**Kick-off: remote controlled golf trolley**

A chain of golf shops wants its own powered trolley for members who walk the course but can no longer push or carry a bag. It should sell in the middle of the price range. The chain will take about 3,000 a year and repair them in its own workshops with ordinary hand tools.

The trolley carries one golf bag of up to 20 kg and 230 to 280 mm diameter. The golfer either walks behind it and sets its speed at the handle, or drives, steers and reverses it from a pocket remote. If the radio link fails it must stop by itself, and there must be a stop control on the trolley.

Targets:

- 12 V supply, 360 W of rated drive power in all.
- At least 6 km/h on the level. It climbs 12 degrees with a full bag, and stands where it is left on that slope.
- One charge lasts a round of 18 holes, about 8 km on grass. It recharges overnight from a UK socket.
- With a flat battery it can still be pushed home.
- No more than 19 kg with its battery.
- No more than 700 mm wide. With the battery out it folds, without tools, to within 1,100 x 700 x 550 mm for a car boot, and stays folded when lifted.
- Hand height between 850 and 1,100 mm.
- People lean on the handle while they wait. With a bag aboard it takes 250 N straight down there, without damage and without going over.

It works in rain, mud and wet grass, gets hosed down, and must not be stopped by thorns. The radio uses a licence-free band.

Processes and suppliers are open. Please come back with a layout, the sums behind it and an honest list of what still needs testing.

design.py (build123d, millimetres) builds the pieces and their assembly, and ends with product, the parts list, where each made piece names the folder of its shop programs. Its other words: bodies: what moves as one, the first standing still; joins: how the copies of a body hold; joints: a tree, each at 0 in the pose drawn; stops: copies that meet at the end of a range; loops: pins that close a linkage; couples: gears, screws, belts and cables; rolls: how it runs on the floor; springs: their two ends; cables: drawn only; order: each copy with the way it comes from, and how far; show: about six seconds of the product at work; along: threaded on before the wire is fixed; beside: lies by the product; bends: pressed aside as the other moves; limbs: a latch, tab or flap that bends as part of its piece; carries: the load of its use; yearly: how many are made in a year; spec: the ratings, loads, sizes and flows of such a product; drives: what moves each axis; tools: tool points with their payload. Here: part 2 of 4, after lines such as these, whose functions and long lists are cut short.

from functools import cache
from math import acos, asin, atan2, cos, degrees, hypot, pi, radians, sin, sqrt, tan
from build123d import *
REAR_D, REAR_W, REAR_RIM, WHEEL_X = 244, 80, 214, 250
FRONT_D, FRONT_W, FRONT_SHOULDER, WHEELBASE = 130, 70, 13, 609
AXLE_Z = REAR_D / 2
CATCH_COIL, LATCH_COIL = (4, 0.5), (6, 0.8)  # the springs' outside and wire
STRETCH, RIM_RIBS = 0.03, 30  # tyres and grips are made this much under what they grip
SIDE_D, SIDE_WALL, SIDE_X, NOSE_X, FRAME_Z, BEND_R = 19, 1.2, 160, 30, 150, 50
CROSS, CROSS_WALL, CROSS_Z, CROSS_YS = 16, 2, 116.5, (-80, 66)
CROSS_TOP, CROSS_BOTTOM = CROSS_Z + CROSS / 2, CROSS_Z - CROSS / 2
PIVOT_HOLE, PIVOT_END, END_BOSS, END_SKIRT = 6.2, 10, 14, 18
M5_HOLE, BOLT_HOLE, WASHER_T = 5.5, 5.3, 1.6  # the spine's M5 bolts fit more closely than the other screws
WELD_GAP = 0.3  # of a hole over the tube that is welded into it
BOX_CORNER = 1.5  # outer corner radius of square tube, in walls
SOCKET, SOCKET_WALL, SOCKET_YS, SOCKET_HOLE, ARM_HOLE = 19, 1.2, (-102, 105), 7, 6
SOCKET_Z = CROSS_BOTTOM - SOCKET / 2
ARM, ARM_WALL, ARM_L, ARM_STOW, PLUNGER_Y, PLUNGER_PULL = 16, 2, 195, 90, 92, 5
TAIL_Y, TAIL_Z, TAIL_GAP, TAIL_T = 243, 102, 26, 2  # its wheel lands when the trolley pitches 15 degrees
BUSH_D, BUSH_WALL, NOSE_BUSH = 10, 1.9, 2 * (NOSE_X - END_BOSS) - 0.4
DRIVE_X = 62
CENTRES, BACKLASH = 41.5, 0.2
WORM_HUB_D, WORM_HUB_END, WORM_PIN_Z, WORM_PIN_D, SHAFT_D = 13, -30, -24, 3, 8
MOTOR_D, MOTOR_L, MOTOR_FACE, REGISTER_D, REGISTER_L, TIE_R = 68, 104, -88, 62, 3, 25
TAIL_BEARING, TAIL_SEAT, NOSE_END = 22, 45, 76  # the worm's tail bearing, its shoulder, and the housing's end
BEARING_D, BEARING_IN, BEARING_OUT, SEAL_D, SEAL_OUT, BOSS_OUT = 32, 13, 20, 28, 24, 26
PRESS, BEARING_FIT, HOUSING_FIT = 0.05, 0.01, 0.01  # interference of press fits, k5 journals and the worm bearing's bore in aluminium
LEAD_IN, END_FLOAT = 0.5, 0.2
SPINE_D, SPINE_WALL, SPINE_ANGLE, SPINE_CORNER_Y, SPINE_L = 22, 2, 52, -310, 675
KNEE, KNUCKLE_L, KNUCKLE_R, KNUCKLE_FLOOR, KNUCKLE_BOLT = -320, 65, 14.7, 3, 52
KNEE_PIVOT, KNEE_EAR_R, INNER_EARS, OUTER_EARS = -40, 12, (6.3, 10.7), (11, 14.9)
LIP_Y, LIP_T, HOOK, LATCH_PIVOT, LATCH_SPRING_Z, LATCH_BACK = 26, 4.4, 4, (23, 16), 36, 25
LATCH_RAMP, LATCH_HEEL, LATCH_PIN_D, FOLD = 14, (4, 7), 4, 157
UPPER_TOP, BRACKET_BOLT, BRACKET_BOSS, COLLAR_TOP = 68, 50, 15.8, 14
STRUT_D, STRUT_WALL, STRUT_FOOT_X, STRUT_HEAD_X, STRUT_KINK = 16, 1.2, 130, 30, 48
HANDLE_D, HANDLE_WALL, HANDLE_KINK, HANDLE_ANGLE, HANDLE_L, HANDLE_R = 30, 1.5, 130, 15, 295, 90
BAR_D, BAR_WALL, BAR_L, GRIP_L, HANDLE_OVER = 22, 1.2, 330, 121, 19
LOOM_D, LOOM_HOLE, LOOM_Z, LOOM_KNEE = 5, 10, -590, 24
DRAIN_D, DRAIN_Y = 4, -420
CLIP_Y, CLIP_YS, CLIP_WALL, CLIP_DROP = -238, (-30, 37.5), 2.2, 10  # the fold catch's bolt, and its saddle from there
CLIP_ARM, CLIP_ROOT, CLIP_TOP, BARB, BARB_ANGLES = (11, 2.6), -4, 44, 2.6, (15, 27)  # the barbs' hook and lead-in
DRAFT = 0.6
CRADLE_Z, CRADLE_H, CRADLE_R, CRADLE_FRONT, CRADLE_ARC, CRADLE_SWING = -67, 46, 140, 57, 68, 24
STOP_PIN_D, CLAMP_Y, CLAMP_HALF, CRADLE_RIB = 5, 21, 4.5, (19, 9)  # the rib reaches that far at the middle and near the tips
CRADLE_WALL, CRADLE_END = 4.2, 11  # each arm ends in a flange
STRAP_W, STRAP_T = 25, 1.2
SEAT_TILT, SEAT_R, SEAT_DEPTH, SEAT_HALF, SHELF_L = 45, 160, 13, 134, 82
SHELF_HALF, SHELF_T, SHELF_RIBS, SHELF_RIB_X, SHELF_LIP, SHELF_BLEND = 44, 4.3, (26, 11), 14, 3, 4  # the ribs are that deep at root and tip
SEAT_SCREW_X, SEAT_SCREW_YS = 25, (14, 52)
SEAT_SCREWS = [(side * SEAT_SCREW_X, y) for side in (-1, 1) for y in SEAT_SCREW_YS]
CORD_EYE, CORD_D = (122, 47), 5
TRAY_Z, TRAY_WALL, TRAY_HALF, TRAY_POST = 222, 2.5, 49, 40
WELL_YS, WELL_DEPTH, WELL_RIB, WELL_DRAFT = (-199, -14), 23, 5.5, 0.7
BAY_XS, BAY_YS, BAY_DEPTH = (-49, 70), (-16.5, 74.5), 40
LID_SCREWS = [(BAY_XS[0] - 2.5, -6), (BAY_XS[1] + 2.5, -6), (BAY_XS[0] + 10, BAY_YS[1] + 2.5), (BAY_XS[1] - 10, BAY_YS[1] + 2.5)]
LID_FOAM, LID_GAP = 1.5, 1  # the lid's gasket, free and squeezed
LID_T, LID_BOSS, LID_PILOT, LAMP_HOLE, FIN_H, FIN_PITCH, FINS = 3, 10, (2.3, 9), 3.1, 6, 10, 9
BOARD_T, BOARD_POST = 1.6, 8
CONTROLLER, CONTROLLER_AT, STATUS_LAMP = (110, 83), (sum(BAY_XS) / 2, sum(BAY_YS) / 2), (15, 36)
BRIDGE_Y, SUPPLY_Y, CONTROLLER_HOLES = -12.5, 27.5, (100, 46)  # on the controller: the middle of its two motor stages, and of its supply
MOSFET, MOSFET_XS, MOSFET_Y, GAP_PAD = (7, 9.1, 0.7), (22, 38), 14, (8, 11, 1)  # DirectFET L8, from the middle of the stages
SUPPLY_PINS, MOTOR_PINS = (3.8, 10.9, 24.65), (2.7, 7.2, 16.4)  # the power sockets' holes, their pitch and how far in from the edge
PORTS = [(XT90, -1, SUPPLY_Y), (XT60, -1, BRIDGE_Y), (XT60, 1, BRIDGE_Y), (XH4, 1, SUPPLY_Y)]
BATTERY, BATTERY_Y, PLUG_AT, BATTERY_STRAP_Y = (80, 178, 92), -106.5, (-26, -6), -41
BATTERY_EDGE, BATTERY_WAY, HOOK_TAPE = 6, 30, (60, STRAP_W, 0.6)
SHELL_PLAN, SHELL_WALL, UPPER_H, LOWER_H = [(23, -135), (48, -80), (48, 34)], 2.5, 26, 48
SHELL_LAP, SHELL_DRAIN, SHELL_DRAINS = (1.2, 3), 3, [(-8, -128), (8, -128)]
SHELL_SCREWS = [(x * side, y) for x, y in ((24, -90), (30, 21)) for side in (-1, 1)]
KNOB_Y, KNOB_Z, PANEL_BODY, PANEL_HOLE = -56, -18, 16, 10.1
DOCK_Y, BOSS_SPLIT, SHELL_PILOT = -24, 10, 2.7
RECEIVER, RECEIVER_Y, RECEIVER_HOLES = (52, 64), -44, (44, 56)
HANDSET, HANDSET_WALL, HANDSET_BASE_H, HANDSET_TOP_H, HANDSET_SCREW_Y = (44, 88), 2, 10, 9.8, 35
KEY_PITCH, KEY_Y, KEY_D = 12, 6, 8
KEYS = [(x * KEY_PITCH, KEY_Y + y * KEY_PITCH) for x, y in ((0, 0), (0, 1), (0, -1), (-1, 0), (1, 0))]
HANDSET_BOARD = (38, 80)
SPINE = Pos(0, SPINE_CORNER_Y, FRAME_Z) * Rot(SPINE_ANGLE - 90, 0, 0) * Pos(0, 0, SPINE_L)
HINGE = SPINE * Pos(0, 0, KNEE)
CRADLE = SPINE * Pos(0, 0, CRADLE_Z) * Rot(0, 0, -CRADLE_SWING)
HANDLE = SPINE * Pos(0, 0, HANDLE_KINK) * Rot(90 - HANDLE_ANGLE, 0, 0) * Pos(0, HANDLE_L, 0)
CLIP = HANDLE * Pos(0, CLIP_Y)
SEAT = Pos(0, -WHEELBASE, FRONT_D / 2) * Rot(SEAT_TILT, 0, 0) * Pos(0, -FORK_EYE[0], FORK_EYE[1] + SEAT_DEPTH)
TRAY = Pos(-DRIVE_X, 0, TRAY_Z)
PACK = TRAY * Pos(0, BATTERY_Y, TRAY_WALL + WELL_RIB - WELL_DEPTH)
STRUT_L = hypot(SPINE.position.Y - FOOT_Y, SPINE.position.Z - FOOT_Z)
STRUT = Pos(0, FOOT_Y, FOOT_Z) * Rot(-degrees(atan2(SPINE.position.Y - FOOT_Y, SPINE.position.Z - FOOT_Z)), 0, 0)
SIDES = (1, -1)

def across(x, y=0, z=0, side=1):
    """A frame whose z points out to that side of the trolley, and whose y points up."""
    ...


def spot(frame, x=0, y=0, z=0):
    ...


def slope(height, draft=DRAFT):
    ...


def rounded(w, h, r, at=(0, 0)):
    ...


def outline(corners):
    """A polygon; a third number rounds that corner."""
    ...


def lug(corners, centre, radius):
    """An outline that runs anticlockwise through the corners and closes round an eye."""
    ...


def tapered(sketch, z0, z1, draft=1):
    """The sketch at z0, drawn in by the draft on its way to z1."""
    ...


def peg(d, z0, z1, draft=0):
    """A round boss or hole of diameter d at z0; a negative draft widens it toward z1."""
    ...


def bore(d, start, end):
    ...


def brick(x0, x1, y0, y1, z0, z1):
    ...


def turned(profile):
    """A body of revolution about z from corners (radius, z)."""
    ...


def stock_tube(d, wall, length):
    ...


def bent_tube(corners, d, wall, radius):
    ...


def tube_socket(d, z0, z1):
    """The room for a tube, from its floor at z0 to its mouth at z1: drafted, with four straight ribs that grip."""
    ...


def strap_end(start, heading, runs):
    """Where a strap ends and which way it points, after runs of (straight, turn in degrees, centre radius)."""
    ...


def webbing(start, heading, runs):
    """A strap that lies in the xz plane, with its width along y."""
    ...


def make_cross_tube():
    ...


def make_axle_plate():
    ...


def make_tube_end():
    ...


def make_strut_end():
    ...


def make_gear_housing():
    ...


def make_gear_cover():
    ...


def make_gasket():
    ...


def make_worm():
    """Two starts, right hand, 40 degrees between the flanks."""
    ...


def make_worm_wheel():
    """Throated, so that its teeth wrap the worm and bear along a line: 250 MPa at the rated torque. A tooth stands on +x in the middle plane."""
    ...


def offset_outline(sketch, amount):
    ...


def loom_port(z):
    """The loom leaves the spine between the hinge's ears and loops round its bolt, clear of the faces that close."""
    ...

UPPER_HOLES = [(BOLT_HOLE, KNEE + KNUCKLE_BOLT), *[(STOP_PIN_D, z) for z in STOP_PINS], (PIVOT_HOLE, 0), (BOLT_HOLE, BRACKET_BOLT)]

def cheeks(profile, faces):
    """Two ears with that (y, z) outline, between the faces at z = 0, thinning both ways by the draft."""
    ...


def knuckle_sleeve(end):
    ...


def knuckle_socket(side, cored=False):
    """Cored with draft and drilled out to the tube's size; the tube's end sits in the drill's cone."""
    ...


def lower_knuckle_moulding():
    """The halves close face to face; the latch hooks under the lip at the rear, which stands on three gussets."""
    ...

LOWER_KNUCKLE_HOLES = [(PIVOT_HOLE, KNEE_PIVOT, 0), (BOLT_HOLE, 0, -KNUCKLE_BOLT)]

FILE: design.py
UPPER_KNUCKLE_HOLES = [(PIVOT_HOLE, KNEE_PIVOT, 0), (BOLT_HOLE, 0, KNUCKLE_BOLT), (LATCH_PIN_D, *LATCH_PIVOT)]
SPRING_HOLE, LATCH_HOLE, KNEE_WALL = 6.5, LATCH_PIN_D + 0.2, 5.5


def make_lower_knuckle():
    with BuildPart() as knuckle:
        add(lower_knuckle_moulding())
        add(knuckle_socket(-1), mode=Mode.SUBTRACT)
        add(loom_port(-LOOM_KNEE), mode=Mode.SUBTRACT)
        for d, y, z in LOWER_KNUCKLE_HOLES:
            add(bore(d, (-SPINE_D, y, z), (SPINE_D, y, z)), mode=Mode.SUBTRACT)
    return knuckle.part


@cache
def upper_knuckle_moulding():
    with BuildPart() as knuckle:
        add(knuckle_sleeve(KNUCKLE_L))
        profile = lug([(KNEE_PIVOT + KNEE_EAR_R + 0.1, 0), (32, 0), (31, 22), (7, 62), (-7, 62)], (KNEE_PIVOT, 0), KNEE_EAR_R)
        add(cheeks(profile, OUTER_EARS))
        add(knuckle_socket(1, cored=True), mode=Mode.SUBTRACT)
    return knuckle.part


def make_upper_knuckle():
    with BuildPart() as knuckle:
        add(upper_knuckle_moulding())
        add(knuckle_socket(1), mode=Mode.SUBTRACT)
        add(loom_port(LOOM_KNEE), mode=Mode.SUBTRACT)
        for d, y, z in UPPER_KNUCKLE_HOLES:
            add(bore(d, (-SPINE_D, y, z), (SPINE_D, y, z)), mode=Mode.SUBTRACT)
        add(bore(SPRING_HOLE, (0, 0, LATCH_SPRING_Z), (0, SPINE_D, LATCH_SPRING_Z)), mode=Mode.SUBTRACT)
    return knuckle.part


LATCH_HALF, LATCH_SPRING_L = OUTER_EARS[0] - 0.4, LATCH_BACK - SPINE_D / 2


def latch_moulding():
    """A thumb on its upper end swings the hook clear. Its heel rests on the upper knuckle, which keeps the spring pressed
    and the ramp on its rib in the lip's way while the hinge is open, so that it clicks shut.."""
    under, tip = -LIP_T - 0.2, LIP_Y - HOOK  # the hook's face falls 4 degrees toward its tip, and so finds its way under the lip
    shank, back, end = LIP_Y + 0.3, LIP_Y + 3.8, under - LATCH_RAMP
    heel = [(KNUCKLE_R - slope(z), z) for z in LATCH_HEEL[::-1]]
    rib = [(LIP_Y + 2, under - 1), (tip + 0.2, under - 1.5), (LIP_Y + 1, end), (back, end, 1), (LIP_Y + 10.8, under - 3, 4), (LIP_Y + 10.8, 12, 10), (LATCH_BACK + 2, 44)]
    hook = [(shank, LATCH_HEEL[1] + 1), *heel, (shank, LATCH_HEEL[0] - 0.5, 1), (shank, under), (tip, under - 0.3), (tip, under - 1.8), (LIP_Y + 1.5, under - 6), (back, under - 6, 1), (back, 18, 8),
            (LATCH_BACK + 3.8, 26), (LATCH_BACK + 3.8, 60, 1.5), (LATCH_BACK, 60, 1.5), (LATCH_BACK, 22)]
    with BuildPart() as latch:
        for side in SIDES:
            add(tapered(outline(hook), 0, side * LATCH_HALF, DRAFT))
            add(tapered(outline(rib), 0, side * 2, 1))
            with Locations(LATCH_PIVOT):
                add(peg(10.5, 0, side * LATCH_HALF, DRAFT))
        add(bore(3.6, (LATCH_BACK + 1, LATCH_SPRING_Z, 0), (LATCH_BACK - 3, LATCH_SPRING_Z, 0)))
        with Locations(LATCH_PIVOT):
            for side in SIDES:
                add(peg(LATCH_PIN_D - 0.1, side * LATCH_HALF, 0, 1), mode=Mode.SUBTRACT)
    return latch.part


def make_latch():
    with BuildPart() as latch:
        add(latch_moulding())
        with Locations(LATCH_PIVOT):
            add(peg(LATCH_HOLE, -LATCH_HALF, LATCH_HALF), mode=Mode.SUBTRACT)
    return latch.part


def make_latch_spring():
    return stock_tube(*LATCH_COIL, LATCH_SPRING_L)


def make_strut_bracket():
    """Joins the handle tube to the spine, along x, and carries the struts' head bolt, along z."""
    spigot = HANDLE_D / 2 - HANDLE_WALL - 0.2
    with BuildPart() as bracket:
        add(turned([(0, -16), (HANDLE_D / 2 + 0.3, -16, 2), (HANDLE_D / 2 + 0.3, COLLAR_TOP), (spigot, COLLAR_TOP), (spigot, UPPER_TOP + 2),
                    (spigot - 0.8, UPPER_TOP + 3), (0, UPPER_TOP + 3)]).rotate(Axis.Y, 90))
        for side in SIDES:
            add(peg(15, 0, side * BRACKET_BOSS, 2))
        add(bracket_bore(), mode=Mode.SUBTRACT)
        for d, x in UPPER_HOLES[-2:]:
            with Locations((x, 0)):
                add(peg(d, -BRACKET_BOSS, BRACKET_BOSS), mode=Mode.SUBTRACT)
    return bracket.part


def bracket_bore():
    return (tube_socket(SPINE_D, UPPER_TOP, -16) + peg(SPINE_D - 4, UPPER_TOP, UPPER_TOP + 3)).rotate(Axis.Y, 90)


STRUT_PATH = [(STRUT_FOOT_X, 0, -PIVOT_END), (STRUT_FOOT_X, 0, STRUT_KINK), (STRUT_HEAD_X, 0, STRUT_L - STRUT_KINK), (STRUT_HEAD_X, 0, STRUT_L + PIVOT_END)]
STRUT_EYES = [(STRUT_FOOT_X, 0), (STRUT_HEAD_X, STRUT_L)]


def make_strut():
    with BuildPart() as strut:
        add(bent_tube(STRUT_PATH, STRUT_D, STRUT_WALL, BEND_R))
        for x, z in STRUT_EYES:
            add(bore(PIVOT_HOLE, (x - STRUT_D, 0, z), (x + STRUT_D, 0, z)), mode=Mode.SUBTRACT)
    return strut.part


# ---------------------------------------------------------------- cradles

CRADLE_TIP = (CRADLE_R * sin(radians(CRADLE_ARC)), -CRADLE_FRONT - CRADLE_R * (1 - cos(radians(CRADLE_ARC))))
STRAP_BAR_R = round(hypot(*CRADLE_TIP)) + 13
STRAP_ANGLE = round(degrees(atan2(CRADLE_TIP[0], -CRADLE_TIP[1]))) - 2  # of each strap's plane from the cradle's middle
STRAP_FRAMES = [Rot(0, 0, side * STRAP_ANGLE - 90) for side in SIDES]
CLAMP_SLIT = 1.6


@cache
def upper_cradle_moulding():
    """Two arms with a rib along their back and a strap eye at each tip, on a slit collar."""
    half, lean, centre = CRADLE_H / 2, slope(CRADLE_H / 2, 1), -CRADLE_FRONT - CRADLE_R

    def arc(profile, angle):
        with BuildPart() as ring:
            revolve(Plane.XZ * outline(profile), Axis.Z, 2 * angle)
        return ring.solid().rotate(Axis.Z, 90 - angle).translate((0, centre, 0))

    with BuildPart() as cradle:
        r = CRADLE_R
        add(arc([(r, 0), (r + lean, -half, 1), (r + CRADLE_WALL - lean, -half, 1), (r + CRADLE_WALL, 0), (r + CRADLE_WALL - lean, half, 1), (r + lean, half, 1)], CRADLE_ARC))
        deep, shift = CRADLE_RIB[0], (CRADLE_RIB[0] - CRADLE_RIB[1]) / (1 - cos(radians(CRADLE_ARC)))
        with BuildPart():
            add(arc([(r + 2, -1.9), (r + deep + 1, -1.7), (r + deep + 1, 1.7), (r + 2, 1.9)], CRADLE_ARC - 1))
            edge = r + deep - shift
            add(turned([(0, -2), (edge - 0.2, -2), (edge, 0), (edge - 0.2, 2), (0, 2)]).translate((0, centre + shift, 0)), mode=Mode.INTERSECT)
        for up in SIDES:
            add(peg(SPINE_D + 8, 0, up * half, DRAFT))
            add(tapered(rounded(2 * CLAMP_HALF, 16, 1, (0, CLAMP_Y - 1)), 0, up * 10, DRAFT))
            add(tapered(outline([(-40, -CRADLE_FRONT - 4), (0, 2 - CRADLE_FRONT), (40, -CRADLE_FRONT - 4), (10, -4), (-10, -4)]), 0, up * 1.5, 3))
            for side in SIDES:
                add(tapered(outline([(side * x, y) for x, y in ((9, -8), (12.4, -8), (26.4, -CRADLE_FRONT - 0.5), (23, -CRADLE_FRONT - 0.5))]), 0, up * (half - 2), 1))
                with Locations(Pos(0, centre) * Rot(0, 0, 90 - side * CRADLE_ARC)):
                    add(tapered(rounded(CRADLE_END, CRADLE_WALL, 1.5, (r + CRADLE_END / 2, 0)), 0, up * half, 1))
            with Locations(STRAP_FRAMES):
                add(tapered(rounded(20, STRAP_W + 11, 4, (STRAP_BAR_R - 8, 0)), 0, up * 1.9, 3))
        with Locations(STRAP_FRAMES):
            add(brick(STRAP_BAR_R - 5, STRAP_BAR_R - 2, -STRAP_W / 2 - 1, STRAP_W / 2 + 1, -3, 3), mode=Mode.SUBTRACT)
        # The tips are cut away underneath, where the straps leave.
        relief = Plane.XZ * outline([(STRAP_BAR_R - 34, -half - 1), (STRAP_BAR_R + 9, -half - 1), (STRAP_BAR_R + 9, -2.5), (STRAP_BAR_R - 9, -2.5)])
        for frame in STRAP_FRAMES:
            extrude(frame * relief, amount=30, both=True, mode=Mode.SUBTRACT)
        add(peg(2 * CRADLE_R - 0.2, -3, 3).translate((0, centre, 0)), mode=Mode.SUBTRACT)
        for up in SIDES:
            add(peg(SPINE_D - 0.3, up * half, 0, DRAFT), mode=Mode.SUBTRACT)
            add(tapered(rounded(CLAMP_SLIT, 24, 0, (0, CLAMP_Y - 1)), 0, up * half, -DRAFT), mode=Mode.SUBTRACT)
        # Notches in both ends of the collar ride on two pins, which end the swing.
        with BuildSketch(mode=Mode.PRIVATE) as notch:
            for side in SIDES:
                Rectangle(40, STOP_PIN_D + 0.1, rotation=side * CRADLE_SWING)
                Polygon((0, 0), (side * 18, -side * 7), (side * 18, side * 7), align=None)
            Circle(17, mode=Mode.INTERSECT)
        for up in SIDES:
            extrude(notch.face().translate((0, 0, up * half)), amount=STOP_PIN_D + 0.05, dir=(0, 0, -up), mode=Mode.SUBTRACT)
    return cradle.part


def make_upper_cradle():
    with BuildPart() as cradle:
        add(upper_cradle_moulding())
        add(peg(SPINE_D, -CRADLE_H, CRADLE_H), mode=Mode.SUBTRACT)
        add(bore(M5_HOLE, (-CLAMP_HALF, CLAMP_Y, 0), (CLAMP_HALF, CLAMP_Y, 0)), mode=Mode.SUBTRACT)
    return cradle.part


STRAP_LOOP = 2 + STRAP_T / 2
STRAP_DROP, STRAP_TURN, STRAP_TAIL = 4.2, 50, 22  # the tail lies back along the strap and is sewn to it
STRAP_START = strap_end((STRAP_BAR_R + STRAP_LOOP, 1.9), 270, [(STRAP_DROP, -STRAP_TURN, 4), (STRAP_TAIL, 0, 0)])[0]
BAG_STRAP = (STRAP_START, 90 - STRAP_TURN, [(STRAP_TAIL, STRAP_TURN, 4), (STRAP_DROP, 180, STRAP_LOOP), (5, -STRAP_TURN, 8), (88, -24, 160), (18, 0, 0)])


STRAP_FOLD = 1.4  # radius of the turn round the buckle's bar


def make_bag_strap():
    """It turns back round its buckle's bar; the free end lets it out for a wider bag."""
    start, heading, runs = BAG_STRAP
    return webbing(start, heading, runs[:-1] + [(18, -180, STRAP_FOLD), (18, 24, 160 - 2 * STRAP_FOLD), (12, 0, 0)])


def seat_outline(inset=0):
    half = [(SHELF_HALF + 2, -SHELF_RIBS[0] - 2, 5), (48, 36, 14), (96, 42, 40), (SEAT_HALF, 30, 9), (SEAT_HALF, 58, 11), (92, 72, 60)]
    plan = outline(half + [(-x, *rest) for x, *rest in half[::-1]])
    return offset_outline(plan, -inset) if inset else plan


def seat_barrel(depth):
    """The bag's room, grown by that depth."""
    return bore(2 * (SEAT_R + depth), (0, -100, SEAT_R), (0, 200, SEAT_R))


def shelf_pockets():
    """Three pockets behind the shelf leave two ribs, two flanges and a lip across its tip."""
    edge, top, rib = SHELF_HALF - SHELF_T, SHELF_L - SHELF_LIP, 1.2
    inner, outer = [(x, SEAT_R + 0.3 - sqrt(SEAT_R ** 2 - x ** 2)) for x in (SHELF_RIB_X + rib, edge)]
    middle = outline([(0, 0.1), (SHELF_RIB_X - rib, inner[1] - 0.3, 1), (SHELF_RIB_X - rib, top, 1), (rib - SHELF_RIB_X, top, 1), (rib - SHELF_RIB_X, inner[1] - 0.3, 1)])
    right = outline([(*inner, 1), (*outer, 1), (edge, top, 10), (inner[0], top, 1)])
    pockets = [tapered(plan, SHELF_RIBS[0] + 1, SHELF_T, DRAFT).rotate(Axis.X, 90) for plan in (middle, right)]
    return [*pockets, pockets[1].mirror(Plane.YZ)]


def make_lower_cradle():
    """A ribbed shell with two wings. The bag stands on its shelf, which also guards the front wheel: 20 kg bend its root to 2.4 MPa."""
    half, (root, tip) = SHELF_HALF, SHELF_RIBS
    with BuildPart() as cradle:
        add(tapered(seat_outline(), -SEAT_DEPTH, SHELF_L + 3, 1))
        add(seat_barrel(0), mode=Mode.SUBTRACT)
        with BuildPart(mode=Mode.SUBTRACT):
            add(tapered(seat_outline(2.8), -SEAT_DEPTH, SHELF_L + 3, 1))
            add(seat_barrel(3), mode=Mode.SUBTRACT)
            for x, y, w, h in ((0, 33, 110, 2.4), (0, -SHELF_RIBS[0] / 2, 94, 2.4), (0, 22, 2.4, 116)):
                add(tapered(rounded(w, h, 0, (x, y)), 8, -SEAT_DEPTH, 1), mode=Mode.SUBTRACT)
        add(seat_barrel(SEAT_DEPTH + 0.01), mode=Mode.INTERSECT)
        with BuildPart():
            add(tapered(outline([(-half, -root - 1), (half, -root - 1), (half, 0, 4), (-half, 0, 4)]), -2, SHELF_L, DRAFT))
            extrude(Plane.XZ * rounded(2 * half + 2, 2 * SHELF_L, 14), amount=2 * root, both=True, mode=Mode.INTERSECT)
            extrude(Plane.YZ * outline([(1, -2), (1, SHELF_L), (0.1 - tip, SHELF_L), (-tip, SHELF_L - SHELF_LIP), (-root, -2)]), amount=half, both=True, mode=Mode.INTERSECT)
            add(seat_barrel(1.5), mode=Mode.INTERSECT)
            add(shelf_pockets(), mode=Mode.SUBTRACT)
        with BuildPart():
            blend = [(SEAT_R + 1, -1), (SEAT_R + 1, SHELF_BLEND + 1), (SEAT_R, SHELF_BLEND + 1), (SEAT_R, 0, SHELF_BLEND), (SEAT_R - SHELF_BLEND - 1, 0), (SEAT_R - SHELF_BLEND - 1, -1)]
            add(turned(blend).rotate(Axis.X, -90).translate((0, 0, SEAT_R)))
            add(tapered(rounded(2 * half - 10, 20, 0), -2, 20, 1), mode=Mode.INTERSECT)
        # The screws' bosses, and a rib from each front one that bears on the fork under the shelf.
        with BuildPart():
            with Locations(SEAT_SCREWS):
                add(peg(16.8, 3, -SEAT_DEPTH, 2))
            with GridLocations(2 * SEAT_SCREW_X, 0, 2, 1):
                add(tapered(rounded(2.6, SEAT_SCREW_YS[0] + root, 0, (0, (SEAT_SCREW_YS[0] - root) / 2)), 3, -SEAT_DEPTH, 1))
            add(seat_barrel(1.5), mode=Mode.SUBTRACT)
        with Locations(SEAT_SCREWS):
            add(peg(11, 3 - SEAT_DEPTH, 8, -2), mode=Mode.SUBTRACT)
            add(peg(M5_HOLE, -SEAT_DEPTH, 0), mode=Mode.SUBTRACT)
        with Locations([(side * CORD_EYE[0], CORD_EYE[1]) for side in SIDES]):
            add(peg(7, 35, 80, -1), mode=Mode.SUBTRACT)
    return cradle.part


# ---------------------------------------------------------------- handle

HANDLE_PATH = [(0, 0, COLLAR_TOP), (0, 0, HANDLE_KINK), spot(SPINE.inverse() * HANDLE, y=HANDLE_OVER)]
TUBE_TO_HANDLE = SPINE.inverse() * HANDLE
LOOM_EXIT, HANDLE_HOLES = -108, [(BAR_D + WELD_GAP, 0), (BOLT_HOLE, CLIP_Y)]


def make_handle_tube():
    with BuildPart() as tube:
        add(bent_tube(HANDLE_PATH, HANDLE_D, HANDLE_WALL, HANDLE_R))
        add(bore(BOLT_HOLE, (-HANDLE_D, 0, BRACKET_BOLT), (HANDLE_D, 0, BRACKET_BOLT)), mode=Mode.SUBTRACT)
        for d, y in HANDLE_HOLES:
            add(bore(d, spot(TUBE_TO_HANDLE, -HANDLE_D, y), spot(TUBE_TO_HANDLE, HANDLE_D, y)), mode=Mode.SUBTRACT)
        add(bore(LOOM_HOLE, spot(TUBE_TO_HANDLE, 0, LOOM_EXIT), spot(TUBE_TO_HANDLE, 0, LOOM_EXIT, -HANDLE_D)), mode=Mode.SUBTRACT)
    return tube.part


# With the trolley folded, the lower cradle's shelf stands on the catch's saddle, and the edge of its lip lies here.
KNEE_AXIS = HINGE * Pos(0, KNEE_PIVOT)
_, HOOK_Y, HOOK_Z = spot(CLIP.inverse() * KNEE_AXIS * Rot(-FOLD, 0, 0) * KNEE_AXIS.inverse() * SEAT, 0, -SHELF_RIBS[1], SHELF_L - SHELF_LIP)
CLIP_INSIDE, ARM_Y = HANDLE_D / 2 + 0.1, HOOK_Y + 6


def saddle(radius, y0, y1):
    """Round over the tube, with drafted cheeks below its middle."""
    foot = radius + slope(CLIP_DROP)
    with BuildPart() as body:
        with BuildSketch(Plane.XZ.offset(-y1)):
            with BuildLine():
                Polyline((-radius, 0), (-foot, -CLIP_DROP), (foot, -CLIP_DROP), (radius, 0))
                ThreePointArc((radius, 0), (0, radius), (-radius, 0))
            make_face()
        extrude(amount=y1 - y0)
    return body.solid()


def catch_window():
    """The room between the arms; its roof is the face that hooks."""
    y0, y1 = HOOK_Y - BARB - 0.6, ARM_Y + 5
    roof = Plane((0, HOOK_Y, HOOK_Z + 0.3)).rotated((BARB_ANGLES[0], 0, 0))
    return tapered(rounded(2 * CLIP_INSIDE + 0.4, y1 - y0, 0, (0, (y0 + y1) / 2)), -CLIP_DROP, CLIP_TOP, DRAFT).split(roof, Keep.BOTTOM)


@cache
def fold_catch_moulding():
    """Two springy arms carry a thumb tab, whose barbs click under the shelf's lip and keep the trolley folded while it is carried."""
    (start, end), (width, thick), outer = CLIP_YS, CLIP_ARM, CLIP_INSIDE + CLIP_WALL
    tip, heel, span = HOOK_Y - BARB, ARM_Y + thick / 2 + 1, 2 * (CLIP_INSIDE + width)
    ramp = (ARM_Y - tip) / tan(radians(BARB_ANGLES[1]))
    with BuildPart() as catch:
        add(saddle(outer, start, heel))
        with BuildPart(mode=Mode.INTERSECT):
            add(tapered(rounded(2 * span, end - start, 0, (0, (start + end) / 2)), -CLIP_DROP, outer + 1, DRAFT))
            add(tapered(rounded(2 * span, heel - 1, 0, (0, (heel - 1) / 2)), -CLIP_DROP, CLIP_ROOT, DRAFT))
        add(tapered(rounded(span + 2, 24, 2, (0, heel - 12)), -CLIP_DROP, CLIP_WALL - CLIP_DROP, DRAFT))
        with BuildPart():
            add(tapered(rounded(span, thick + 0.2, 0, (0, ARM_Y)), -CLIP_DROP, CLIP_TOP, 0.52))
            extrude(Plane.XZ * rounded(span + 0.2, 2 * CLIP_TOP, 9), amount=2 * ARM_Y, both=True, mode=Mode.INTERSECT)
        with BuildPart():
            with GridLocations(7, 0, 3, 1):
                add(tapered(rounded(2.4, ARM_Y - tip, 0, (0, (ARM_Y + tip) / 2)), HOOK_Z - 2, CLIP_TOP, DRAFT))
            extrude(Plane.YZ * outline([(tip, 0), (ARM_Y, 0), (ARM_Y, HOOK_Z + 0.6 + ramp), (tip, HOOK_Z + 0.6)]), amount=span, both=True, mode=Mode.INTERSECT)
        add([saddle(CLIP_INSIDE, start - 1, heel + 1), catch_window()], mode=Mode.SUBTRACT)
    return catch.part


def make_fold_catch():
    with BuildPart() as catch:
        add(fold_catch_moulding())
        add(bore(BOLT_HOLE, (-HANDLE_D, 0, 0), (HANDLE_D, 0, 0)), mode=Mode.SUBTRACT)
    return catch.part


def make_cross_bar():
    return stock_tube(BAR_D, BAR_WALL, BAR_L)


def make_grip():
    r, seat = BAR_D / 2, BAR_D / 2 * (1 - STRETCH)
    with BuildPart() as grip:
        with BuildSketch(Plane.XZ) as section:
            with BuildLine():
                Polyline((r + 3.5, GRIP_L), (0, GRIP_L), (0, GRIP_L - 4), (seat, GRIP_L - 4), (seat, 0), (r + 3.5, 0))
                ThreePointArc((r + 3.5, 0), (r + 5.5, GRIP_L / 2), (r + 3.5, GRIP_L))
            make_face()
            fillet(section.vertices().group_by(Axis.Y)[-1].sort_by(Axis.X)[-1], 5)
        revolve(axis=Axis.Z)
    return grip.part


def domed(plan, height, radius):
    """A drafted block on z = 0, up or down to that height, with its far edge rounded."""
    with BuildPart() as block:
        add(tapered(plan, 0, height, 1))
        fillet(block.faces().sort_by(Axis.Z)[-1 if height > 0 else 0].edges(), radius)
    return block.solid()


def shell_plan(inset=0):
    half = [(*corner, radius) for corner, radius in zip(SHELL_PLAN, (12, 60, 18))]
    plan = outline(half + [(-x, *rest) for x, *rest in half[::-1]])
    return offset_outline(plan, -inset) if inset else plan


def shell_room(height):
    return domed(shell_plan(SHELL_WALL), height, 9 - SHELL_WALL)


def shell_notches(reach=0):
    """The tube and the cross bar lie between the two shells."""
    wall = SHELL_PLAN[1][0]
    return [bore(HANDLE_D + 0.2, (0, SHELL_PLAN[0][1] - 2 - reach, 0), (0, -115, 0)), bore(BAR_D + 0.1, (-wall - 2 - reach, 0, 0), (wall + 2 + reach, 0, 0))]


def shell_rebate():
    """The upper shell laps over a tongue on the lower one, and so sheds the rain."""
    return tapered(shell_plan(SHELL_WALL - SHELL_LAP[0] - 0.15), 0, SHELL_LAP[1] + 0.2, 1)


PANELS = [across(SHELL_PLAN[1][0] - SHELL_WALL - slope(KNOB_Z, 1), KNOB_Y, KNOB_Z, side) * Rot(1, 0, 0) for side in SIDES]  # on the inside of the drafted walls


def make_upper_shell():
    """A rim on its top docks the handset, over a magnet."""
    roof = UPPER_H - SHELL_WALL
    with BuildPart() as shell:
        add(domed(shell_plan(), UPPER_H, 9))
        add([shell_room(roof), shell_rebate()], mode=Mode.SUBTRACT)
        with Locations(SHELL_SCREWS):
            add(peg(6.8, BOSS_SPLIT, roof + 0.2, -DRAFT))
            add(peg(SHELL_PILOT, BOSS_SPLIT, roof - 1, DRAFT), mode=Mode.SUBTRACT)
        with Locations((0, DOCK_Y)):
            add(tapered(rounded(HANDSET[0] + 4.8, HANDSET[1] + 4.8, 12.4), UPPER_H, UPPER_H + 7, 1))
            add(tapered(rounded(HANDSET[0] + 0.6, HANDSET[1] + 0.6, 10.3), UPPER_H + 7, UPPER_H, 1), mode=Mode.SUBTRACT)
            add(peg(13.6, roof, roof - 2.6, 1))
            add(peg(10.2, UPPER_H, UPPER_H - 3), mode=Mode.SUBTRACT)
        add(shell_notches(), mode=Mode.SUBTRACT)
    return shell.part


def corners_of(size, at=(0, 0)):
    return [(at[0] + i * size[0] / 2, at[1] + j * size[1] / 2) for i in (-1, 1) for j in (-1, 1)]


RECEIVER_Z = SHELL_WALL + BOARD_POST - LOWER_H


@cache
def lower_shell_moulding():
    """Ribs keep the potentiometer and the switch from turning, and its lowest corner is drained."""
    floor, wall = SHELL_WALL - LOWER_H, SHELL_PLAN[1][0]
    with BuildPart() as shell:
        add(domed(shell_plan(), -LOWER_H, 9))
        with BuildPart():
            add(tapered(shell_plan(SHELL_WALL - SHELL_LAP[0]), 0, SHELL_LAP[1], 1))
            add(tapered(shell_plan(SHELL_WALL), 0, SHELL_LAP[1], 0), mode=Mode.SUBTRACT)
            add([brick(-wall, wall, -BAR_D / 2 - 0.5, BAR_D / 2 + 0.5, 0, UPPER_H), brick(-HANDLE_D / 2 - 0.5, HANDLE_D / 2 + 0.5, SHELL_PLAN[0][1], -115, 0, UPPER_H)], mode=Mode.SUBTRACT)
        with BuildPart(mode=Mode.SUBTRACT):
            add(shell_room(floor))
            with Locations(corners_of((2 * wall - 6, PANEL_BODY + 1.9), (0, KNOB_Y))):
                add(tapered(rounded(8, 2, 0), floor, KNOB_Z + PANEL_BODY / 2, DRAFT), mode=Mode.SUBTRACT)
        with Locations(SHELL_SCREWS):
            add(peg(11.2, BOSS_SPLIT, floor - 0.5, -DRAFT))
            add(peg(7.4, BOSS_SPLIT - 3, -LOWER_H, -DRAFT), mode=Mode.SUBTRACT)
            add(peg(3.8, BOSS_SPLIT, BOSS_SPLIT - 3), mode=Mode.SUBTRACT)
        with Locations(corners_of(RECEIVER_HOLES, (0, RECEIVER_Y))):
            add(peg(6.4, floor, RECEIVER_Z, 1))
            add(peg(2.3, RECEIVER_Z, floor - 0.5), mode=Mode.SUBTRACT)
        with Locations(SHELL_DRAINS):
            add(peg(SHELL_DRAIN, -LOWER_H, floor + 4, 1), mode=Mode.SUBTRACT)
        add(shell_notches(), mode=Mode.SUBTRACT)
    return shell.part


def make_lower_shell():
    with BuildPart() as shell:
        add(lower_shell_moulding())
        with Locations(PANELS):
            add(peg(PANEL_HOLE, -1, SHELL_WALL + 1), mode=Mode.SUBTRACT)
    return shell.part


def pot_shaft(z0, z1, under=0):
    """A 6 mm shaft with a flat, 4.5 across."""
    return peg(6 - under, z0, z1) - brick(1.5 - under / 2, 4, -4, 4, z0, z1)


def make_speed_knob():
    with BuildPart() as knob:
        add(turned([(14.6, 0), (17, 0), (16.3, 19, 3), (0, 19), (0, 16.6), (14, 16.6, 1)]))
        with PolarLocations(16.4, 12):
            add(peg(3, 0, 15, 2))
        add(peg(10.4, 16.6, 11, 1))
        add(pot_shaft(11, 16.6, 0.09), mode=Mode.SUBTRACT)
        add(tapered(rounded(1, 0.8, 0, (1.8, 0)), 16.6, 11.6, DRAFT))  # a rib, crushed on the shaft's flat
    return knob.part


def bare_board(size, holes, d):
    with BuildPart() as board:
        with BuildSketch():
            add(rounded(*size))
            with Locations(holes):
                Circle(d / 2, mode=Mode.SUBTRACT)
        extrude(amount=BOARD_T)
    return board.part


HANDSET_SCREWS, CONTROLLER_SCREWS = [(0, side * HANDSET_SCREW_Y) for side in SIDES], corners_of(CONTROLLER_HOLES, (0, BRIDGE_Y))


def make_controller_board():
    with BuildPart() as board:
        add(bare_board((*CONTROLLER, 3), CONTROLLER_SCREWS, 3.2))
        for (d, pitch, inset), (_, side, y) in zip((SUPPLY_PINS, MOTOR_PINS, MOTOR_PINS), PORTS):
            with Locations((side * (CONTROLLER[0] / 2 - inset), y)), GridLocations(0, pitch, 1, 2):
                add(peg(d, 0, BOARD_T), mode=Mode.SUBTRACT)
    return board.part


def make_receiver_board():
    return bare_board((*RECEIVER, 3), corners_of(RECEIVER_HOLES), 3.2)


def make_handset_board():
    return bare_board((*HANDSET_BOARD, 8), HANDSET_SCREWS, 2.7)


def handset_room(height):
    inner = [size - 2 * HANDSET_WALL for size in HANDSET]
    return domed(rounded(*inner, 10 - HANDSET_WALL), height - HANDSET_WALL * (1 if height > 0 else -1), 4 - HANDSET_WALL)


def handset_half(height):
    return domed(rounded(*HANDSET, 10), height, 4) - handset_room(height)


def make_handset_base():
    floor = HANDSET_WALL - HANDSET_BASE_H
    with BuildPart() as base:
        add(handset_half(-HANDSET_BASE_H))
        with Locations(HANDSET_SCREWS):
            add(peg(7.8, floor, 0, 1))
            add(peg(4.8, -2, -HANDSET_BASE_H, -1), mode=Mode.SUBTRACT)
            add(peg(2.5, 0, -2), mode=Mode.SUBTRACT)
        add(peg(13, floor, floor + 0.8, 10))
        add(peg(10.1, -HANDSET_BASE_H, 1 - HANDSET_BASE_H), mode=Mode.SUBTRACT)
    return base.part


def make_handset_top():
    roof = HANDSET_TOP_H - HANDSET_WALL
    with BuildPart() as top:
        add(handset_half(HANDSET_TOP_H))
        with Locations(HANDSET_SCREWS):
            add(peg(5, roof, BOARD_T, 1))
            add(peg(1.7, BOARD_T, roof + 0.4), mode=Mode.SUBTRACT)
        with Locations(KEYS):
            add(peg(KEY_D + 0.6, roof, HANDSET_TOP_H, -1), mode=Mode.SUBTRACT)
    return top.part


def make_keypad():
    """Stop in the middle; forward, back, left and right round it. Its skirt stands on the board."""
    roof, size = HANDSET_TOP_H - HANDSET_WALL - BOARD_T, 2 * KEY_PITCH + 12
    with BuildPart() as pad:
        add(tapered(rounded(size, size, 4, (0, KEY_Y)), 0, roof, 1))
        add(tapered(rounded(size - 3, size - 3, 2.5, (0, KEY_Y)), 0, roof - 1, 1), mode=Mode.SUBTRACT)
        with Locations(KEYS):
            add(turned([(0, roof), (KEY_D / 2, roof), (KEY_D / 2 - 0.1, roof + 3.6, 1), (0, roof + 3.6)]))
    return pad.part


# ---------------------------------------------------------------- battery tray

def bay_plan(inset=0):
    (x0, x1), (y0, y1) = BAY_XS, BAY_YS
    return rounded(x1 - x0 - 2 * inset, y1 - y0 - 2 * inset, 6 - inset, ((x0 + x1) / 2, (y0 + y1) / 2))


TRAY_POSTS = [(side * TRAY_POST, y) for y in CROSS_YS for side in SIDES]
CONTROLLER_Z, BAY_HALF = LID_GAP - LID_BOSS - BOARD_T, (BAY_XS[1] - BAY_XS[0]) / 2
ON_BOARD = Pos(*CONTROLLER_AT)
LAMP = ON_BOARD * Pos(*STATUS_LAMP)
MOSFETS = [(side * x, BRIDGE_Y + side * MOSFET_Y) for side in SIDES for x in MOSFET_XS]
WALL_PORTS = [ON_BOARD * across(BAY_HALF, y, CONTROLLER_Z - height / 2, side) for (_, height, *_), side, y in PORTS]


def tray_rooms():
    """The battery's well and the controller's bay."""
    y0, y1 = WELL_YS
    well = rounded(2 * (TRAY_HALF - TRAY_WALL), y1 - y0 - 2 * TRAY_WALL, 3.5, (0, (y0 + y1) / 2))
    return [tapered(well, 0, TRAY_WALL - WELL_DEPTH, DRAFT), tapered(bay_plan(TRAY_WALL), 0, TRAY_WALL - BAY_DEPTH, DRAFT)]

@cache
def tray_moulding():
    y0, y1 = WELL_YS
    well_floor = TRAY_WALL - WELL_DEPTH
    with BuildPart() as tray:
        add(tapered(outline([(-TRAY_HALF, y0, 6), (TRAY_HALF, y0, 6), (TRAY_HALF, y1 + 6), (-TRAY_HALF, y1 + 6)]), 0, -WELL_DEPTH, WELL_DRAFT))
        add(tapered(bay_plan(), 0, -BAY_DEPTH, DRAFT))
        with Locations(LID_SCREWS):
            add(peg(7.4, 0, -14, 1))
            add(peg(2.3, 0, -12), mode=Mode.SUBTRACT)
        add(tray_rooms(), mode=Mode.SUBTRACT)
        with Locations([(x, (y0 + y1) / 2) for x in (-28, 0, 28)]):
            add(tapered(rounded(1.8, y1 - y0 - 3, 0), well_floor, well_floor + WELL_RIB, 2))
        # The battery goes in aslant from the left, under the spine: down two ramps and against two ribs.
        corner = (BATTERY_EDGE - BATTERY[0] / 2, 0, well_floor + WELL_RIB + BATTERY_EDGE)
        ramp = Plane(corner, z_dir=(cos(radians(BATTERY_WAY)), 0, sin(radians(BATTERY_WAY)))).offset(-BATTERY_EDGE - 0.3)
        with Locations([(0, BATTERY_Y + side * 60) for side in SIDES]):
            add(tapered(rounded(7, 1.8, 0, (TRAY_HALF - 5.2, 0)), well_floor, -1, DRAFT))
            add(tapered(rounded(14, 1.8, 0, (8.7 - TRAY_HALF, 0)), well_floor, -1, DRAFT).split(ramp, Keep.BOTTOM))
        with Locations(TRAY_POSTS):
            add(peg(M5_HOLE, -BAY_DEPTH, well_floor), mode=Mode.SUBTRACT)
        with Locations([(x, y) for x in (-37, -14, 14, 37) for y in (y0 + 10, y1 - 12)]):
            add(peg(DRAIN_D, -WELL_DEPTH, well_floor, 1), mode=Mode.SUBTRACT)
    return tray.part


def make_tray():
    with BuildPart() as tray:
        add(tray_moulding())
        for place, ((*_, hole, _), _, _) in zip(WALL_PORTS, PORTS):
            add(place * peg(hole, -TRAY_WALL - 1, 1), mode=Mode.SUBTRACT)
    return tray.part


def make_lid_gasket():
    with BuildPart() as gasket:
        with BuildSketch():
            add(bay_plan())
            add(bay_plan(TRAY_WALL), mode=Mode.SUBTRACT)
        extrude(amount=LID_FOAM)
    return gasket.part


@cache
def controller_lid_casting():
    """The heat sink: the board hangs on four bosses, and each MOSFET bears on a pedestal. The lid's screws stand outside the gasket,
    on collars that set the squeeze, and its fins end short of where the folded hinge lies.."""
    with BuildPart() as lid:
        add(tapered(bay_plan(), 0, LID_T, 3))
        with Locations(LID_SCREWS):
            add(peg(8.4, 0, LID_T, 4))
            add(peg(4.9, 0, -LID_GAP, 3))
            add(peg(3.2, -LID_GAP, LID_T, -3), mode=Mode.SUBTRACT)
        add(tapered(bay_plan(TRAY_WALL + 0.3), 0, -3, 3))
        add(tapered(bay_plan(TRAY_WALL + 2), -3, 0, 5), mode=Mode.SUBTRACT)
        with Locations(ON_BOARD):
            with Locations((-FIN_PITCH, 0)), GridLocations(FIN_PITCH, 0, FINS, 1):
                add(tapered(rounded(2.4, CONTROLLER[1] - 8, 1.1), LID_T, LID_T + FIN_H, 4))
            with Locations(CONTROLLER_SCREWS):
                add(peg(6.6, 0, -LID_BOSS, 2))
            with Locations(MOSFETS):
                add(tapered(rounded(5.6, 10, 1.5), 0, MOSFET[2] + GAP_PAD[2] - LID_BOSS, 2))
        for z in (0, LID_T):
            plate = lid.faces().filter_by(Plane.XY).filter_by_position(Axis.Z, z, z).sort_by(SortBy.AREA)[-1]
            fillet([edge for root in plate.inner_wires() if root.length > 15 for edge in root.edges()], 0.8)
    return lid.part


def make_controller_lid():
    with BuildPart() as lid:
        add(controller_lid_casting())
        with Locations(ON_BOARD), Locations(CONTROLLER_SCREWS):
            add(peg(LID_PILOT[0], -LID_BOSS, LID_PILOT[1] - LID_BOSS), mode=Mode.SUBTRACT)
        add(LAMP * peg(LAMP_HOLE, 0, LID_T), mode=Mode.SUBTRACT)
    return lid.part


FRONT_POST, REAR_POST = TRAY_Z - WELL_DEPTH - CROSS_TOP, TRAY_Z - BAY_DEPTH - CROSS_TOP


def make_front_post():
    return stock_tube(BUSH_D, BUSH_WALL, FRONT_POST)


def make_rear_post():
    return stock_tube(BUSH_D, BUSH_WALL, REAR_POST)


PACK_TOP = TRAY_WALL + WELL_RIB + BATTERY[2] - WELL_DEPTH
STRAP_CORNER, STRAP_UNDER = BATTERY_EDGE + STRAP_T / 2, 2
STRAP_END, STRAP_WALL = (HOOK_TAPE[0] + BATTERY[0]) / 2 - BATTERY_EDGE, WELL_DEPTH + STRAP_T / 2 - STRAP_UNDER


def strap_side(top):
    """Length and lean of the run from the tray's rim up to the battery's edge."""
    reach, rise = TRAY_HALF - BATTERY[0] / 2, top - BATTERY_EDGE
    return hypot(reach, rise), degrees(atan2(reach, rise))


(LEFT_RUN, LEFT_LEAN), (RIGHT_RUN, RIGHT_LEAN) = strap_side(PACK_TOP), strap_side(PACK_TOP + STRAP_T + HOOK_TAPE[2])
BATTERY_STRAP = ((HOOK_TAPE[0] / 2, PACK_TOP + STRAP_T / 2), 180, [
    (STRAP_END, 90 - LEFT_LEAN, STRAP_CORNER), (LEFT_RUN, LEFT_LEAN, STRAP_CORNER), (STRAP_WALL, 90, STRAP_UNDER), (2 * (TRAY_HALF - STRAP_UNDER) + STRAP_T, 90, STRAP_UNDER),
    (STRAP_WALL, RIGHT_LEAN, STRAP_CORNER), (RIGHT_RUN, 90 - RIGHT_LEAN, STRAP_CORNER), (STRAP_END, 0, 0)])


def make_battery_strap():
    """Loop-faced webbing, drawn tight right round the battery and the tray."""
    return webbing(*BATTERY_STRAP)


# ---------------------------------------------------------------- bought parts

def hexagon(af, z0, z1):
    with BuildPart() as body:
        with BuildSketch(Plane.XY.offset(z0)):
            RegularPolygon(af / 2, 6, major_radius=False)
        extrude(amount=z1 - z0)
        r = af / 2 / cos(pi / 6)
        add(turned([(0, z0), (af / 2, z0), (r + 0.1, z0 + af / 16), (r + 0.1, z1 - af / 16), (af / 2, z1), (0, z1)]), mode=Mode.INTERSECT)
    return body.solid()


def make_button_screw(d, length):
    """ISO 7380"""
    r, h = {5: (4.75, 2.75), 6: (5.25, 3.3)}[d]
    with BuildPart() as screw:
        add(turned([(0, -length), (d / 2, -length), (d / 2, 0), (r, 0), (r, 0.4), (r * 0.75, h * 0.72, 2), (d * 0.38, h), (0, h)]))
        with BuildSketch(Plane.XY.offset(h)):
            RegularPolygon((d - 2) / 2, 6, major_radius=False)
        extrude(amount=-h * 0.6, mode=Mode.SUBTRACT)
    return screw.part


def make_cap_screw(d, length):
    """ISO 4762"""
    r = {4: 3.5, 5: 4.25, 6: 5}[d]
    with BuildPart() as screw:
        add(turned([(0, -length), (d / 2, -length), (d / 2, 0), (r, 0), (r, d, 0.4), (0, d)]))
        with BuildSketch(Plane.XY.offset(d)):
            RegularPolygon((d - 1) / 2, 6, major_radius=False)
        extrude(amount=-d / 2, mode=Mode.SUBTRACT)
    return screw.part


def make_axle_bolt(length):
    """ISO 4017 M8"""
    return hexagon(13, 0, 5.3) + peg(8, 0, -length)


def make_tapping_screw(d, length):
    r, h = 0.95 * d, 0.83 * d
    with BuildPart() as screw:
        add(turned([(0, -length), (0.3, -length), (d / 2, 0.8 * d - length), (d / 2, 0), (r, 0), (r, h, h / 2), (0, h)]))
        with BuildSketch(Plane.XY.offset(h)):
            Rectangle(d, d / 5)
            Rectangle(d / 5, d)
        extrude(amount=-h / 2, mode=Mode.SUBTRACT)
    return screw.part


def make_locknut(d):
    """ISO 7040"""
    af, h, top = {5: (8, 4.7, 6.2), 6: (10, 5.2, 7), 8: (13, 6.8, 9.2)}[d]
    return hexagon(af, 0, h) + peg(af * 0.93, h, top, 15) - peg(d, 0, top)


def make_pin(d, length):
    return turned([(0, 0), (d / 2 - 0.4, 0), (d / 2, 0.4), (d / 2, length - 0.4), (d / 2 - 0.4, length), (0, length)])


def ring(inner, outer, height):
    return stock_tube(outer, (outer - inner) / 2, height)


def outer_ring(inner, outer, height):
    r, corner = outer / 2, 0.3
    return turned([(inner / 2, 0), (r, 0, corner), (r, height, corner), (inner / 2, height)])


def make_motor_stator():
    """Steel can with two ferrite magnets, end shields, brush gear and a pilot; its face is z = 0."""
    r = MOTOR_D / 2
    with BuildPart() as motor:
        add(turned([(SHAFT_D / 2 + 0.05, 2.5), (REGISTER_D / 2 - 0.5, 2.5), (REGISTER_D / 2 - 0.03, 2), (REGISTER_D / 2 - 0.03, 0), (r, 0), (r, -6), (r - 0.5, -6), (r - 0.5, 10 - MOTOR_L),
                    (r, 10 - MOTOR_L), (r, -MOTOR_L, 2), (14, -MOTOR_L), (13, -MOTOR_L - 5, 2), (0, -MOTOR_L - 5), (0, 2 - MOTOR_L), (SHAFT_D / 2 + 0.05, 2 - MOTOR_L),
                    (SHAFT_D / 2 + 0.05, 10 - MOTOR_L), (21, 10 - MOTOR_L), (21, -8), (SHAFT_D / 2 + 0.05, -8)]))
        with GridLocations(2 * TIE_R, 0, 2, 1):
            add(peg(M5_HOLE, -MOTOR_L, 3), mode=Mode.SUBTRACT)
    return motor.part


def make_motor_rotor():
    """Wound armature and commutator on a shaft that reaches through the worm to the tail bearing."""
    r, tip = SHAFT_D / 2, TAIL_SEAT - MOTOR_FACE + 1
    with BuildPart() as rotor:
        add(turned([(0, 3 - MOTOR_L), (r, 3 - MOTOR_L), (r, 10.1 - MOTOR_L), (11, 10.1 - MOTOR_L), (11, 26 - MOTOR_L), (20.4, 32 - MOTOR_L), (20.4, -16), (8, -8.1), (r, -8.1),
                    (r, tip - 0.6), (r - 0.6, tip), (0, tip)]))
        z = WORM_PIN_Z - MOTOR_FACE
        add(bore(WORM_PIN_D, (0, -SHAFT_D, z), (0, SHAFT_D, z)), mode=Mode.SUBTRACT)
    return rotor.part


def make_weld_nut():
    return hexagon(17, 0, 8) - peg(10, 0, 8)


def make_plunger_body():
    return peg(10, 0, 8) + hexagon(12, 8, 13) + peg(10, 13, 24) - peg(5.05, 0, 24)


def make_plunger_pin():
    return turned([(0, -PLUNGER_PULL - 0.6), (2, -PLUNGER_PULL - 0.6), (2.5, -PLUNGER_PULL), (2.5, 24), (6, 24), (6, 31, 2), (10.5, 34), (10.5, 40, 3), (0, 40)])


def slab(width, length, height):
    return brick(-width / 2, width / 2, -length / 2, length / 2, 0, height)


SOCKET_MOUTH, SOCKET_DEPTH, PLUG_ELBOW, PLUG_TAIL = CONTROLLER[0] / 2 - BAY_HALF, 7, 8, 22  # from the outside of the bay's wall


def make_board_socket(width, height, length, *_):
    return slab(width, height, length).translate((0, 0, SOCKET_MOUTH - length)) - slab(width - 2, height - 2, SOCKET_DEPTH).translate((0, 0, SOCKET_MOUTH - SOCKET_DEPTH))


def make_lead_plug(width, height, _, hole, lead):
    """Moulded on its lead, which leaves downward; its boot, 2.5 thick, is squeezed by a sixth in the wall's hole."""
    r, neck = hole / 2, -TRAY_WALL - 0.8
    with BuildPart() as plug:
        add(turned([(0, neck), (r - 0.4, neck), (r + 0.4, neck + 0.6), (r + 0.4, 0), (r + 2, 0), (r + 2, 2), (r, 2), (r - 0.5, 2 * PLUG_ELBOW, 4), (0, 2 * PLUG_ELBOW)]))
        add(bore(lead + 3, (0, 0, PLUG_ELBOW), (0, -PLUG_TAIL, PLUG_ELBOW)))
        with Locations((0, 0, SOCKET_MOUTH)):
            add([slab(width, height, neck - SOCKET_MOUTH), slab(width - 2.1, height - 2.1, SOCKET_DEPTH - 0.2).translate((0, 0, 0.2 - SOCKET_DEPTH))])
    return plug.part


def make_tube_grommet(wall):
    """Its barb opens inside the tube."""
    r, hole = LOOM_HOLE / 2 + 0.1, LOOM_D / 2 + 0.2
    return turned([(hole + 1.2, -wall - 1.4), (r - 0.4, -wall - 1.4), (r + 0.7, -wall - 0.1), (r, -wall - 0.1), (r, 0), (r + 1, 0), (r + 1, 2, 0.5), (hole, 2), (hole, 1 - wall)])


CONTACT_D, CONTACTS, PLUG_KEY = 5, [(0, -8), (0, 8)], (3, 7, -3, 3)


def make_battery():
    with BuildPart() as battery:
        Box(*BATTERY, align=(Align.CENTER, Align.CENTER, Align.MIN))
        fillet(battery.edges(), BATTERY_EDGE)
        with Locations((*PLUG_AT, BATTERY[2])), Locations(CONTACTS):
            add(peg(CONTACT_D, 0, -14), mode=Mode.SUBTRACT)
        with Locations((*PLUG_AT, BATTERY[2])):
            add(brick(*PLUG_KEY, -14, 0), mode=Mode.SUBTRACT)
    return battery.part


def make_battery_plug():
    """A two-pole T plug; its contacts go down into the battery's sockets, behind a key that lets it in one way only."""
    with BuildPart() as plug:
        with Locations((-18, 0, 0)):
            Box(52, 40, 18, align=(Align.CENTER, Align.CENTER, Align.MIN))
        fillet(plug.edges().filter_by(Axis.Z), 8)
        fillet(plug.faces().sort_by(Axis.Z)[-1].edges(), 4)
        add(brick(*[edge + 0.2 * side for edge, side in zip(PLUG_KEY, (1, -1, 1, -1))], -13, 0))
        with Locations(CONTACTS):
            add(peg(CONTACT_D, 0, 12), mode=Mode.SUBTRACT)
    return plug.part


def make_plug_contact():
    return make_pin(CONTACT_D, 24)


def make_buckle(tongue):
    """Half of a side-release buckle; the strap turns back round a bar that ends at x = 0."""
    with BuildPart() as half:
        extrude(outline([(-8, -15.5, 3), (16 if tongue else 32, -15.5, 3), (16 if tongue else 32, 15.5, 3), (-8, 15.5, 3)]), amount=4, both=True)
        if tongue:
            for y in (-10, 0, 10):
                extrude(rounded(20, 4, 1.5, (22, y)), amount=2.4, both=True)
        else:
            add(brick(14, 32, -12.5, 12.5, -2.6, 2.6), mode=Mode.SUBTRACT)
        add(brick(-8, 2 * STRAP_FOLD, -STRAP_W / 2, STRAP_W / 2, -4, STRAP_T / 2), mode=Mode.SUBTRACT)
        add(brick(-6, 0, -STRAP_W / 2 - 1, STRAP_W / 2 + 1, STRAP_T / 2 - 2 * STRAP_FOLD, -STRAP_T / 2))
    return half.part


def panel_body(depth):
    """A square case behind the wall, with an O-ring under its M10 bush."""
    return brick(-PANEL_BODY / 2, PANEL_BODY / 2, -PANEL_BODY / 2, PANEL_BODY / 2, -depth, 0) + peg(10, 0, 9)


def make_pot():
    return panel_body(9) - peg(6.05, -4, 9)


def make_pot_shaft():
    return peg(6, -4, 10) + pot_shaft(10, 20.5)


def make_panel_nut():
    return hexagon(16, 0, 5) - peg(10, 0, 5)


def make_switch():
    return panel_body(12) - peg(7.1, 2, 9)


def make_switch_button():
    return turned([(0, 4), (3.5, 4), (3.5, 11), (4.5, 11), (4.5, 16, 2), (0, 16)])


def make_aerial():
    return peg(5.5, 0, 1) + ring(3.9, 5.5, 30)


def make_light_pipe():
    tip = 2 - LID_BOSS
    return turned([(0, tip), (1.5, tip), (1.5, LID_T), (2.4, LID_T), (2.4, LID_T + 1.2, 1), (0, LID_T + 1.2)])


def make_tube_plug(size, wall):
    """A ribbed insert; its cap lies on z = 0."""
    inside = size - 2 * wall + PRESS
    with BuildPart() as plug:
        add(domed(rounded(size, size, BOX_CORNER * wall), 3, 1))
        extrude(rounded(inside, inside, wall), amount=-9)
    return plug.part


def make_cord_stop():
    return ring(CORD_D, 10, 8)


def make_cord_clip():
    """The two hook into each other, round the foot of the bag."""
    with BuildPart() as clip:
        extrude(rounded(20, 30, 7, (0, 15)), amount=5, both=True)
        extrude(rounded(10, 12, 4, (0, 19)), amount=5, both=True, mode=Mode.SUBTRACT)
        add(brick(0, 10, 13.5, 19.5, -5, 5), mode=Mode.SUBTRACT)
        add(bore(CORD_D, (0, 0, 0), (0, 15, 0)), mode=Mode.SUBTRACT)
    return clip.part


CHARGER = (50, 128, 36)


def make_charger():
    with BuildPart() as charger:
        Box(*CHARGER, align=(Align.CENTER, Align.CENTER, Align.MIN))
        fillet(charger.edges().filter_by(Axis.Y), 6)
    return charger.part


def make_charger_end():
    with BuildPart() as end:
        add(tapered(rounded(CHARGER[0], CHARGER[2], 6), 0, 14, 10))
        add(peg(12, 14, 32, 6))
    return end.part


def make_charge_plug():
    return turned([(0, 0), (3.5, 0), (6, 8), (6, 30), (2.75, 30), (2.75, 40), (0, 40)])


def make_mains_plug():
    """BS 1363"""
    with BuildPart() as plug:
        add(domed(outline([(-25, -24, 8), (25, -24, 8), (16, 25, 10), (-16, 25, 10)]), 22, 3))
        for x, y, w, h in ((-11, -9, 6.4, 4), (11, -9, 6.4, 4), (0, 13, 4, 8)):
            add(brick(x - w / 2, x + w / 2, y - h / 2, y + h / 2, 22, 40))
    return plug.part


# ---------------------------------------------------------------- places

GEARBOXES = [across(side * DRIVE_X, 0, AXLE_Z) for side in SIDES]
BEARING_SEATS = [(-BEARING_OUT, BEARING_IN - END_FLOAT), (END_FLOAT - BEARING_OUT, BEARING_IN)]  # on the sleeves' shoulders; the end float lies behind the outboard ones
WORMS = [box * Pos(0, CENTRES) * Rot(0, 90, 0) for box in GEARBOXES]
MOTORS = [worm * Pos(0, 0, MOTOR_FACE) for worm in WORMS]
AXLES = [across(0, 0, AXLE_Z, side) for side in SIDES]
WHEELS = [axle * Pos(0, 0, WHEEL_X) for axle in AXLES]
STRUTS = [STRUT, STRUT * Rot(0, 0, 180)]
FRONT = across(0, -WHEELBASE, FRONT_D / 2)
TAIL = across(0, TAIL_Y, TAIL_Z)
PLUNGER = across(SOCKET / 2, PLUNGER_Y, SOCKET_Z, -1)
REARWARD = Location(Plane((0, 0, SOCKET_Z), x_dir=(-1, 0, 0), z_dir=(0, 1, 0)))
POT, SWITCH = [HANDLE * panel for panel in PANELS]
CORD_CLIPS = [SEAT * Pos(137, 50, 84) * Rot(20, 0, -150), SEAT * Pos(-112, 36, 66) * Rot(0, 0, -115)]
CORD_STOPS = [SEAT * Location(Plane(at, z_dir=heading)) for at, heading in (((111, -4, 37), (3, -4, 1)), ((-62, 14, 32), (2, 0, -3)))]
LID = TRAY * Pos(0, 0, LID_GAP)
CONTROL = TRAY * Pos(*CONTROLLER_AT, CONTROLLER_Z)
PLUGS = [TRAY * place for place in WALL_PORTS]
RADIO = HANDLE * Pos(0, RECEIVER_Y, RECEIVER_Z)
PLUG = PACK * Pos(*PLUG_AT, BATTERY[2])
CHARGING = Pos(517, -378, 0) * Rot(0, 0, -6)
MAINS_PLUG = Pos(650, -375, 0) * Rot(0, 0, 20)
CHARGE_PLUG = Location(Plane((664, -440, 6), z_dir=(-1, 0, 0)))
(BUCKLE_X, BUCKLE_Z), BUCKLE_HEADING = strap_end(*BAG_STRAP)
BUCKLES = [CRADLE * frame * Pos(BUCKLE_X, 0, BUCKLE_Z) * Rot(0, -BUCKLE_HEADING, 0) for frame in STRAP_FRAMES]
FLIP, UPRIGHT = Rot(180, 0, 0), Rot(-90, 0, 0)
BOLT_GRIPS, LATCH_PIN_L = (28.42, 28.82, 30, 34.7), 28  # lower knuckle, upper knuckle, handle tube and fold catch
HEAD_HALF, NOSE_HALF = STRUT_HEAD_X + END_BOSS, NOSE_X + END_BOSS


def ending(point, heading):
    """For a piece on a tube that ends along that heading, with its z across the trolley."""
    return Location(Plane(point, x_dir=heading, z_dir=(1, 0, 0)))


def up(frame, z, flip=False):
    return frame * Pos(0, 0, z) * (FLIP if flip else Pos())


if __name__ == "__main__":
    cross_tube, axle_plate, tube_end, strut, strut_end = make_cross_tube(), make_axle_plate(), make_tube_end(), make_strut(), make_strut_end()
    housing, cover, gasket, worm, worm_wheel = make_gear_housing(), make_gear_cover(), make_gasket(), make_worm(), make_worm_wheel()
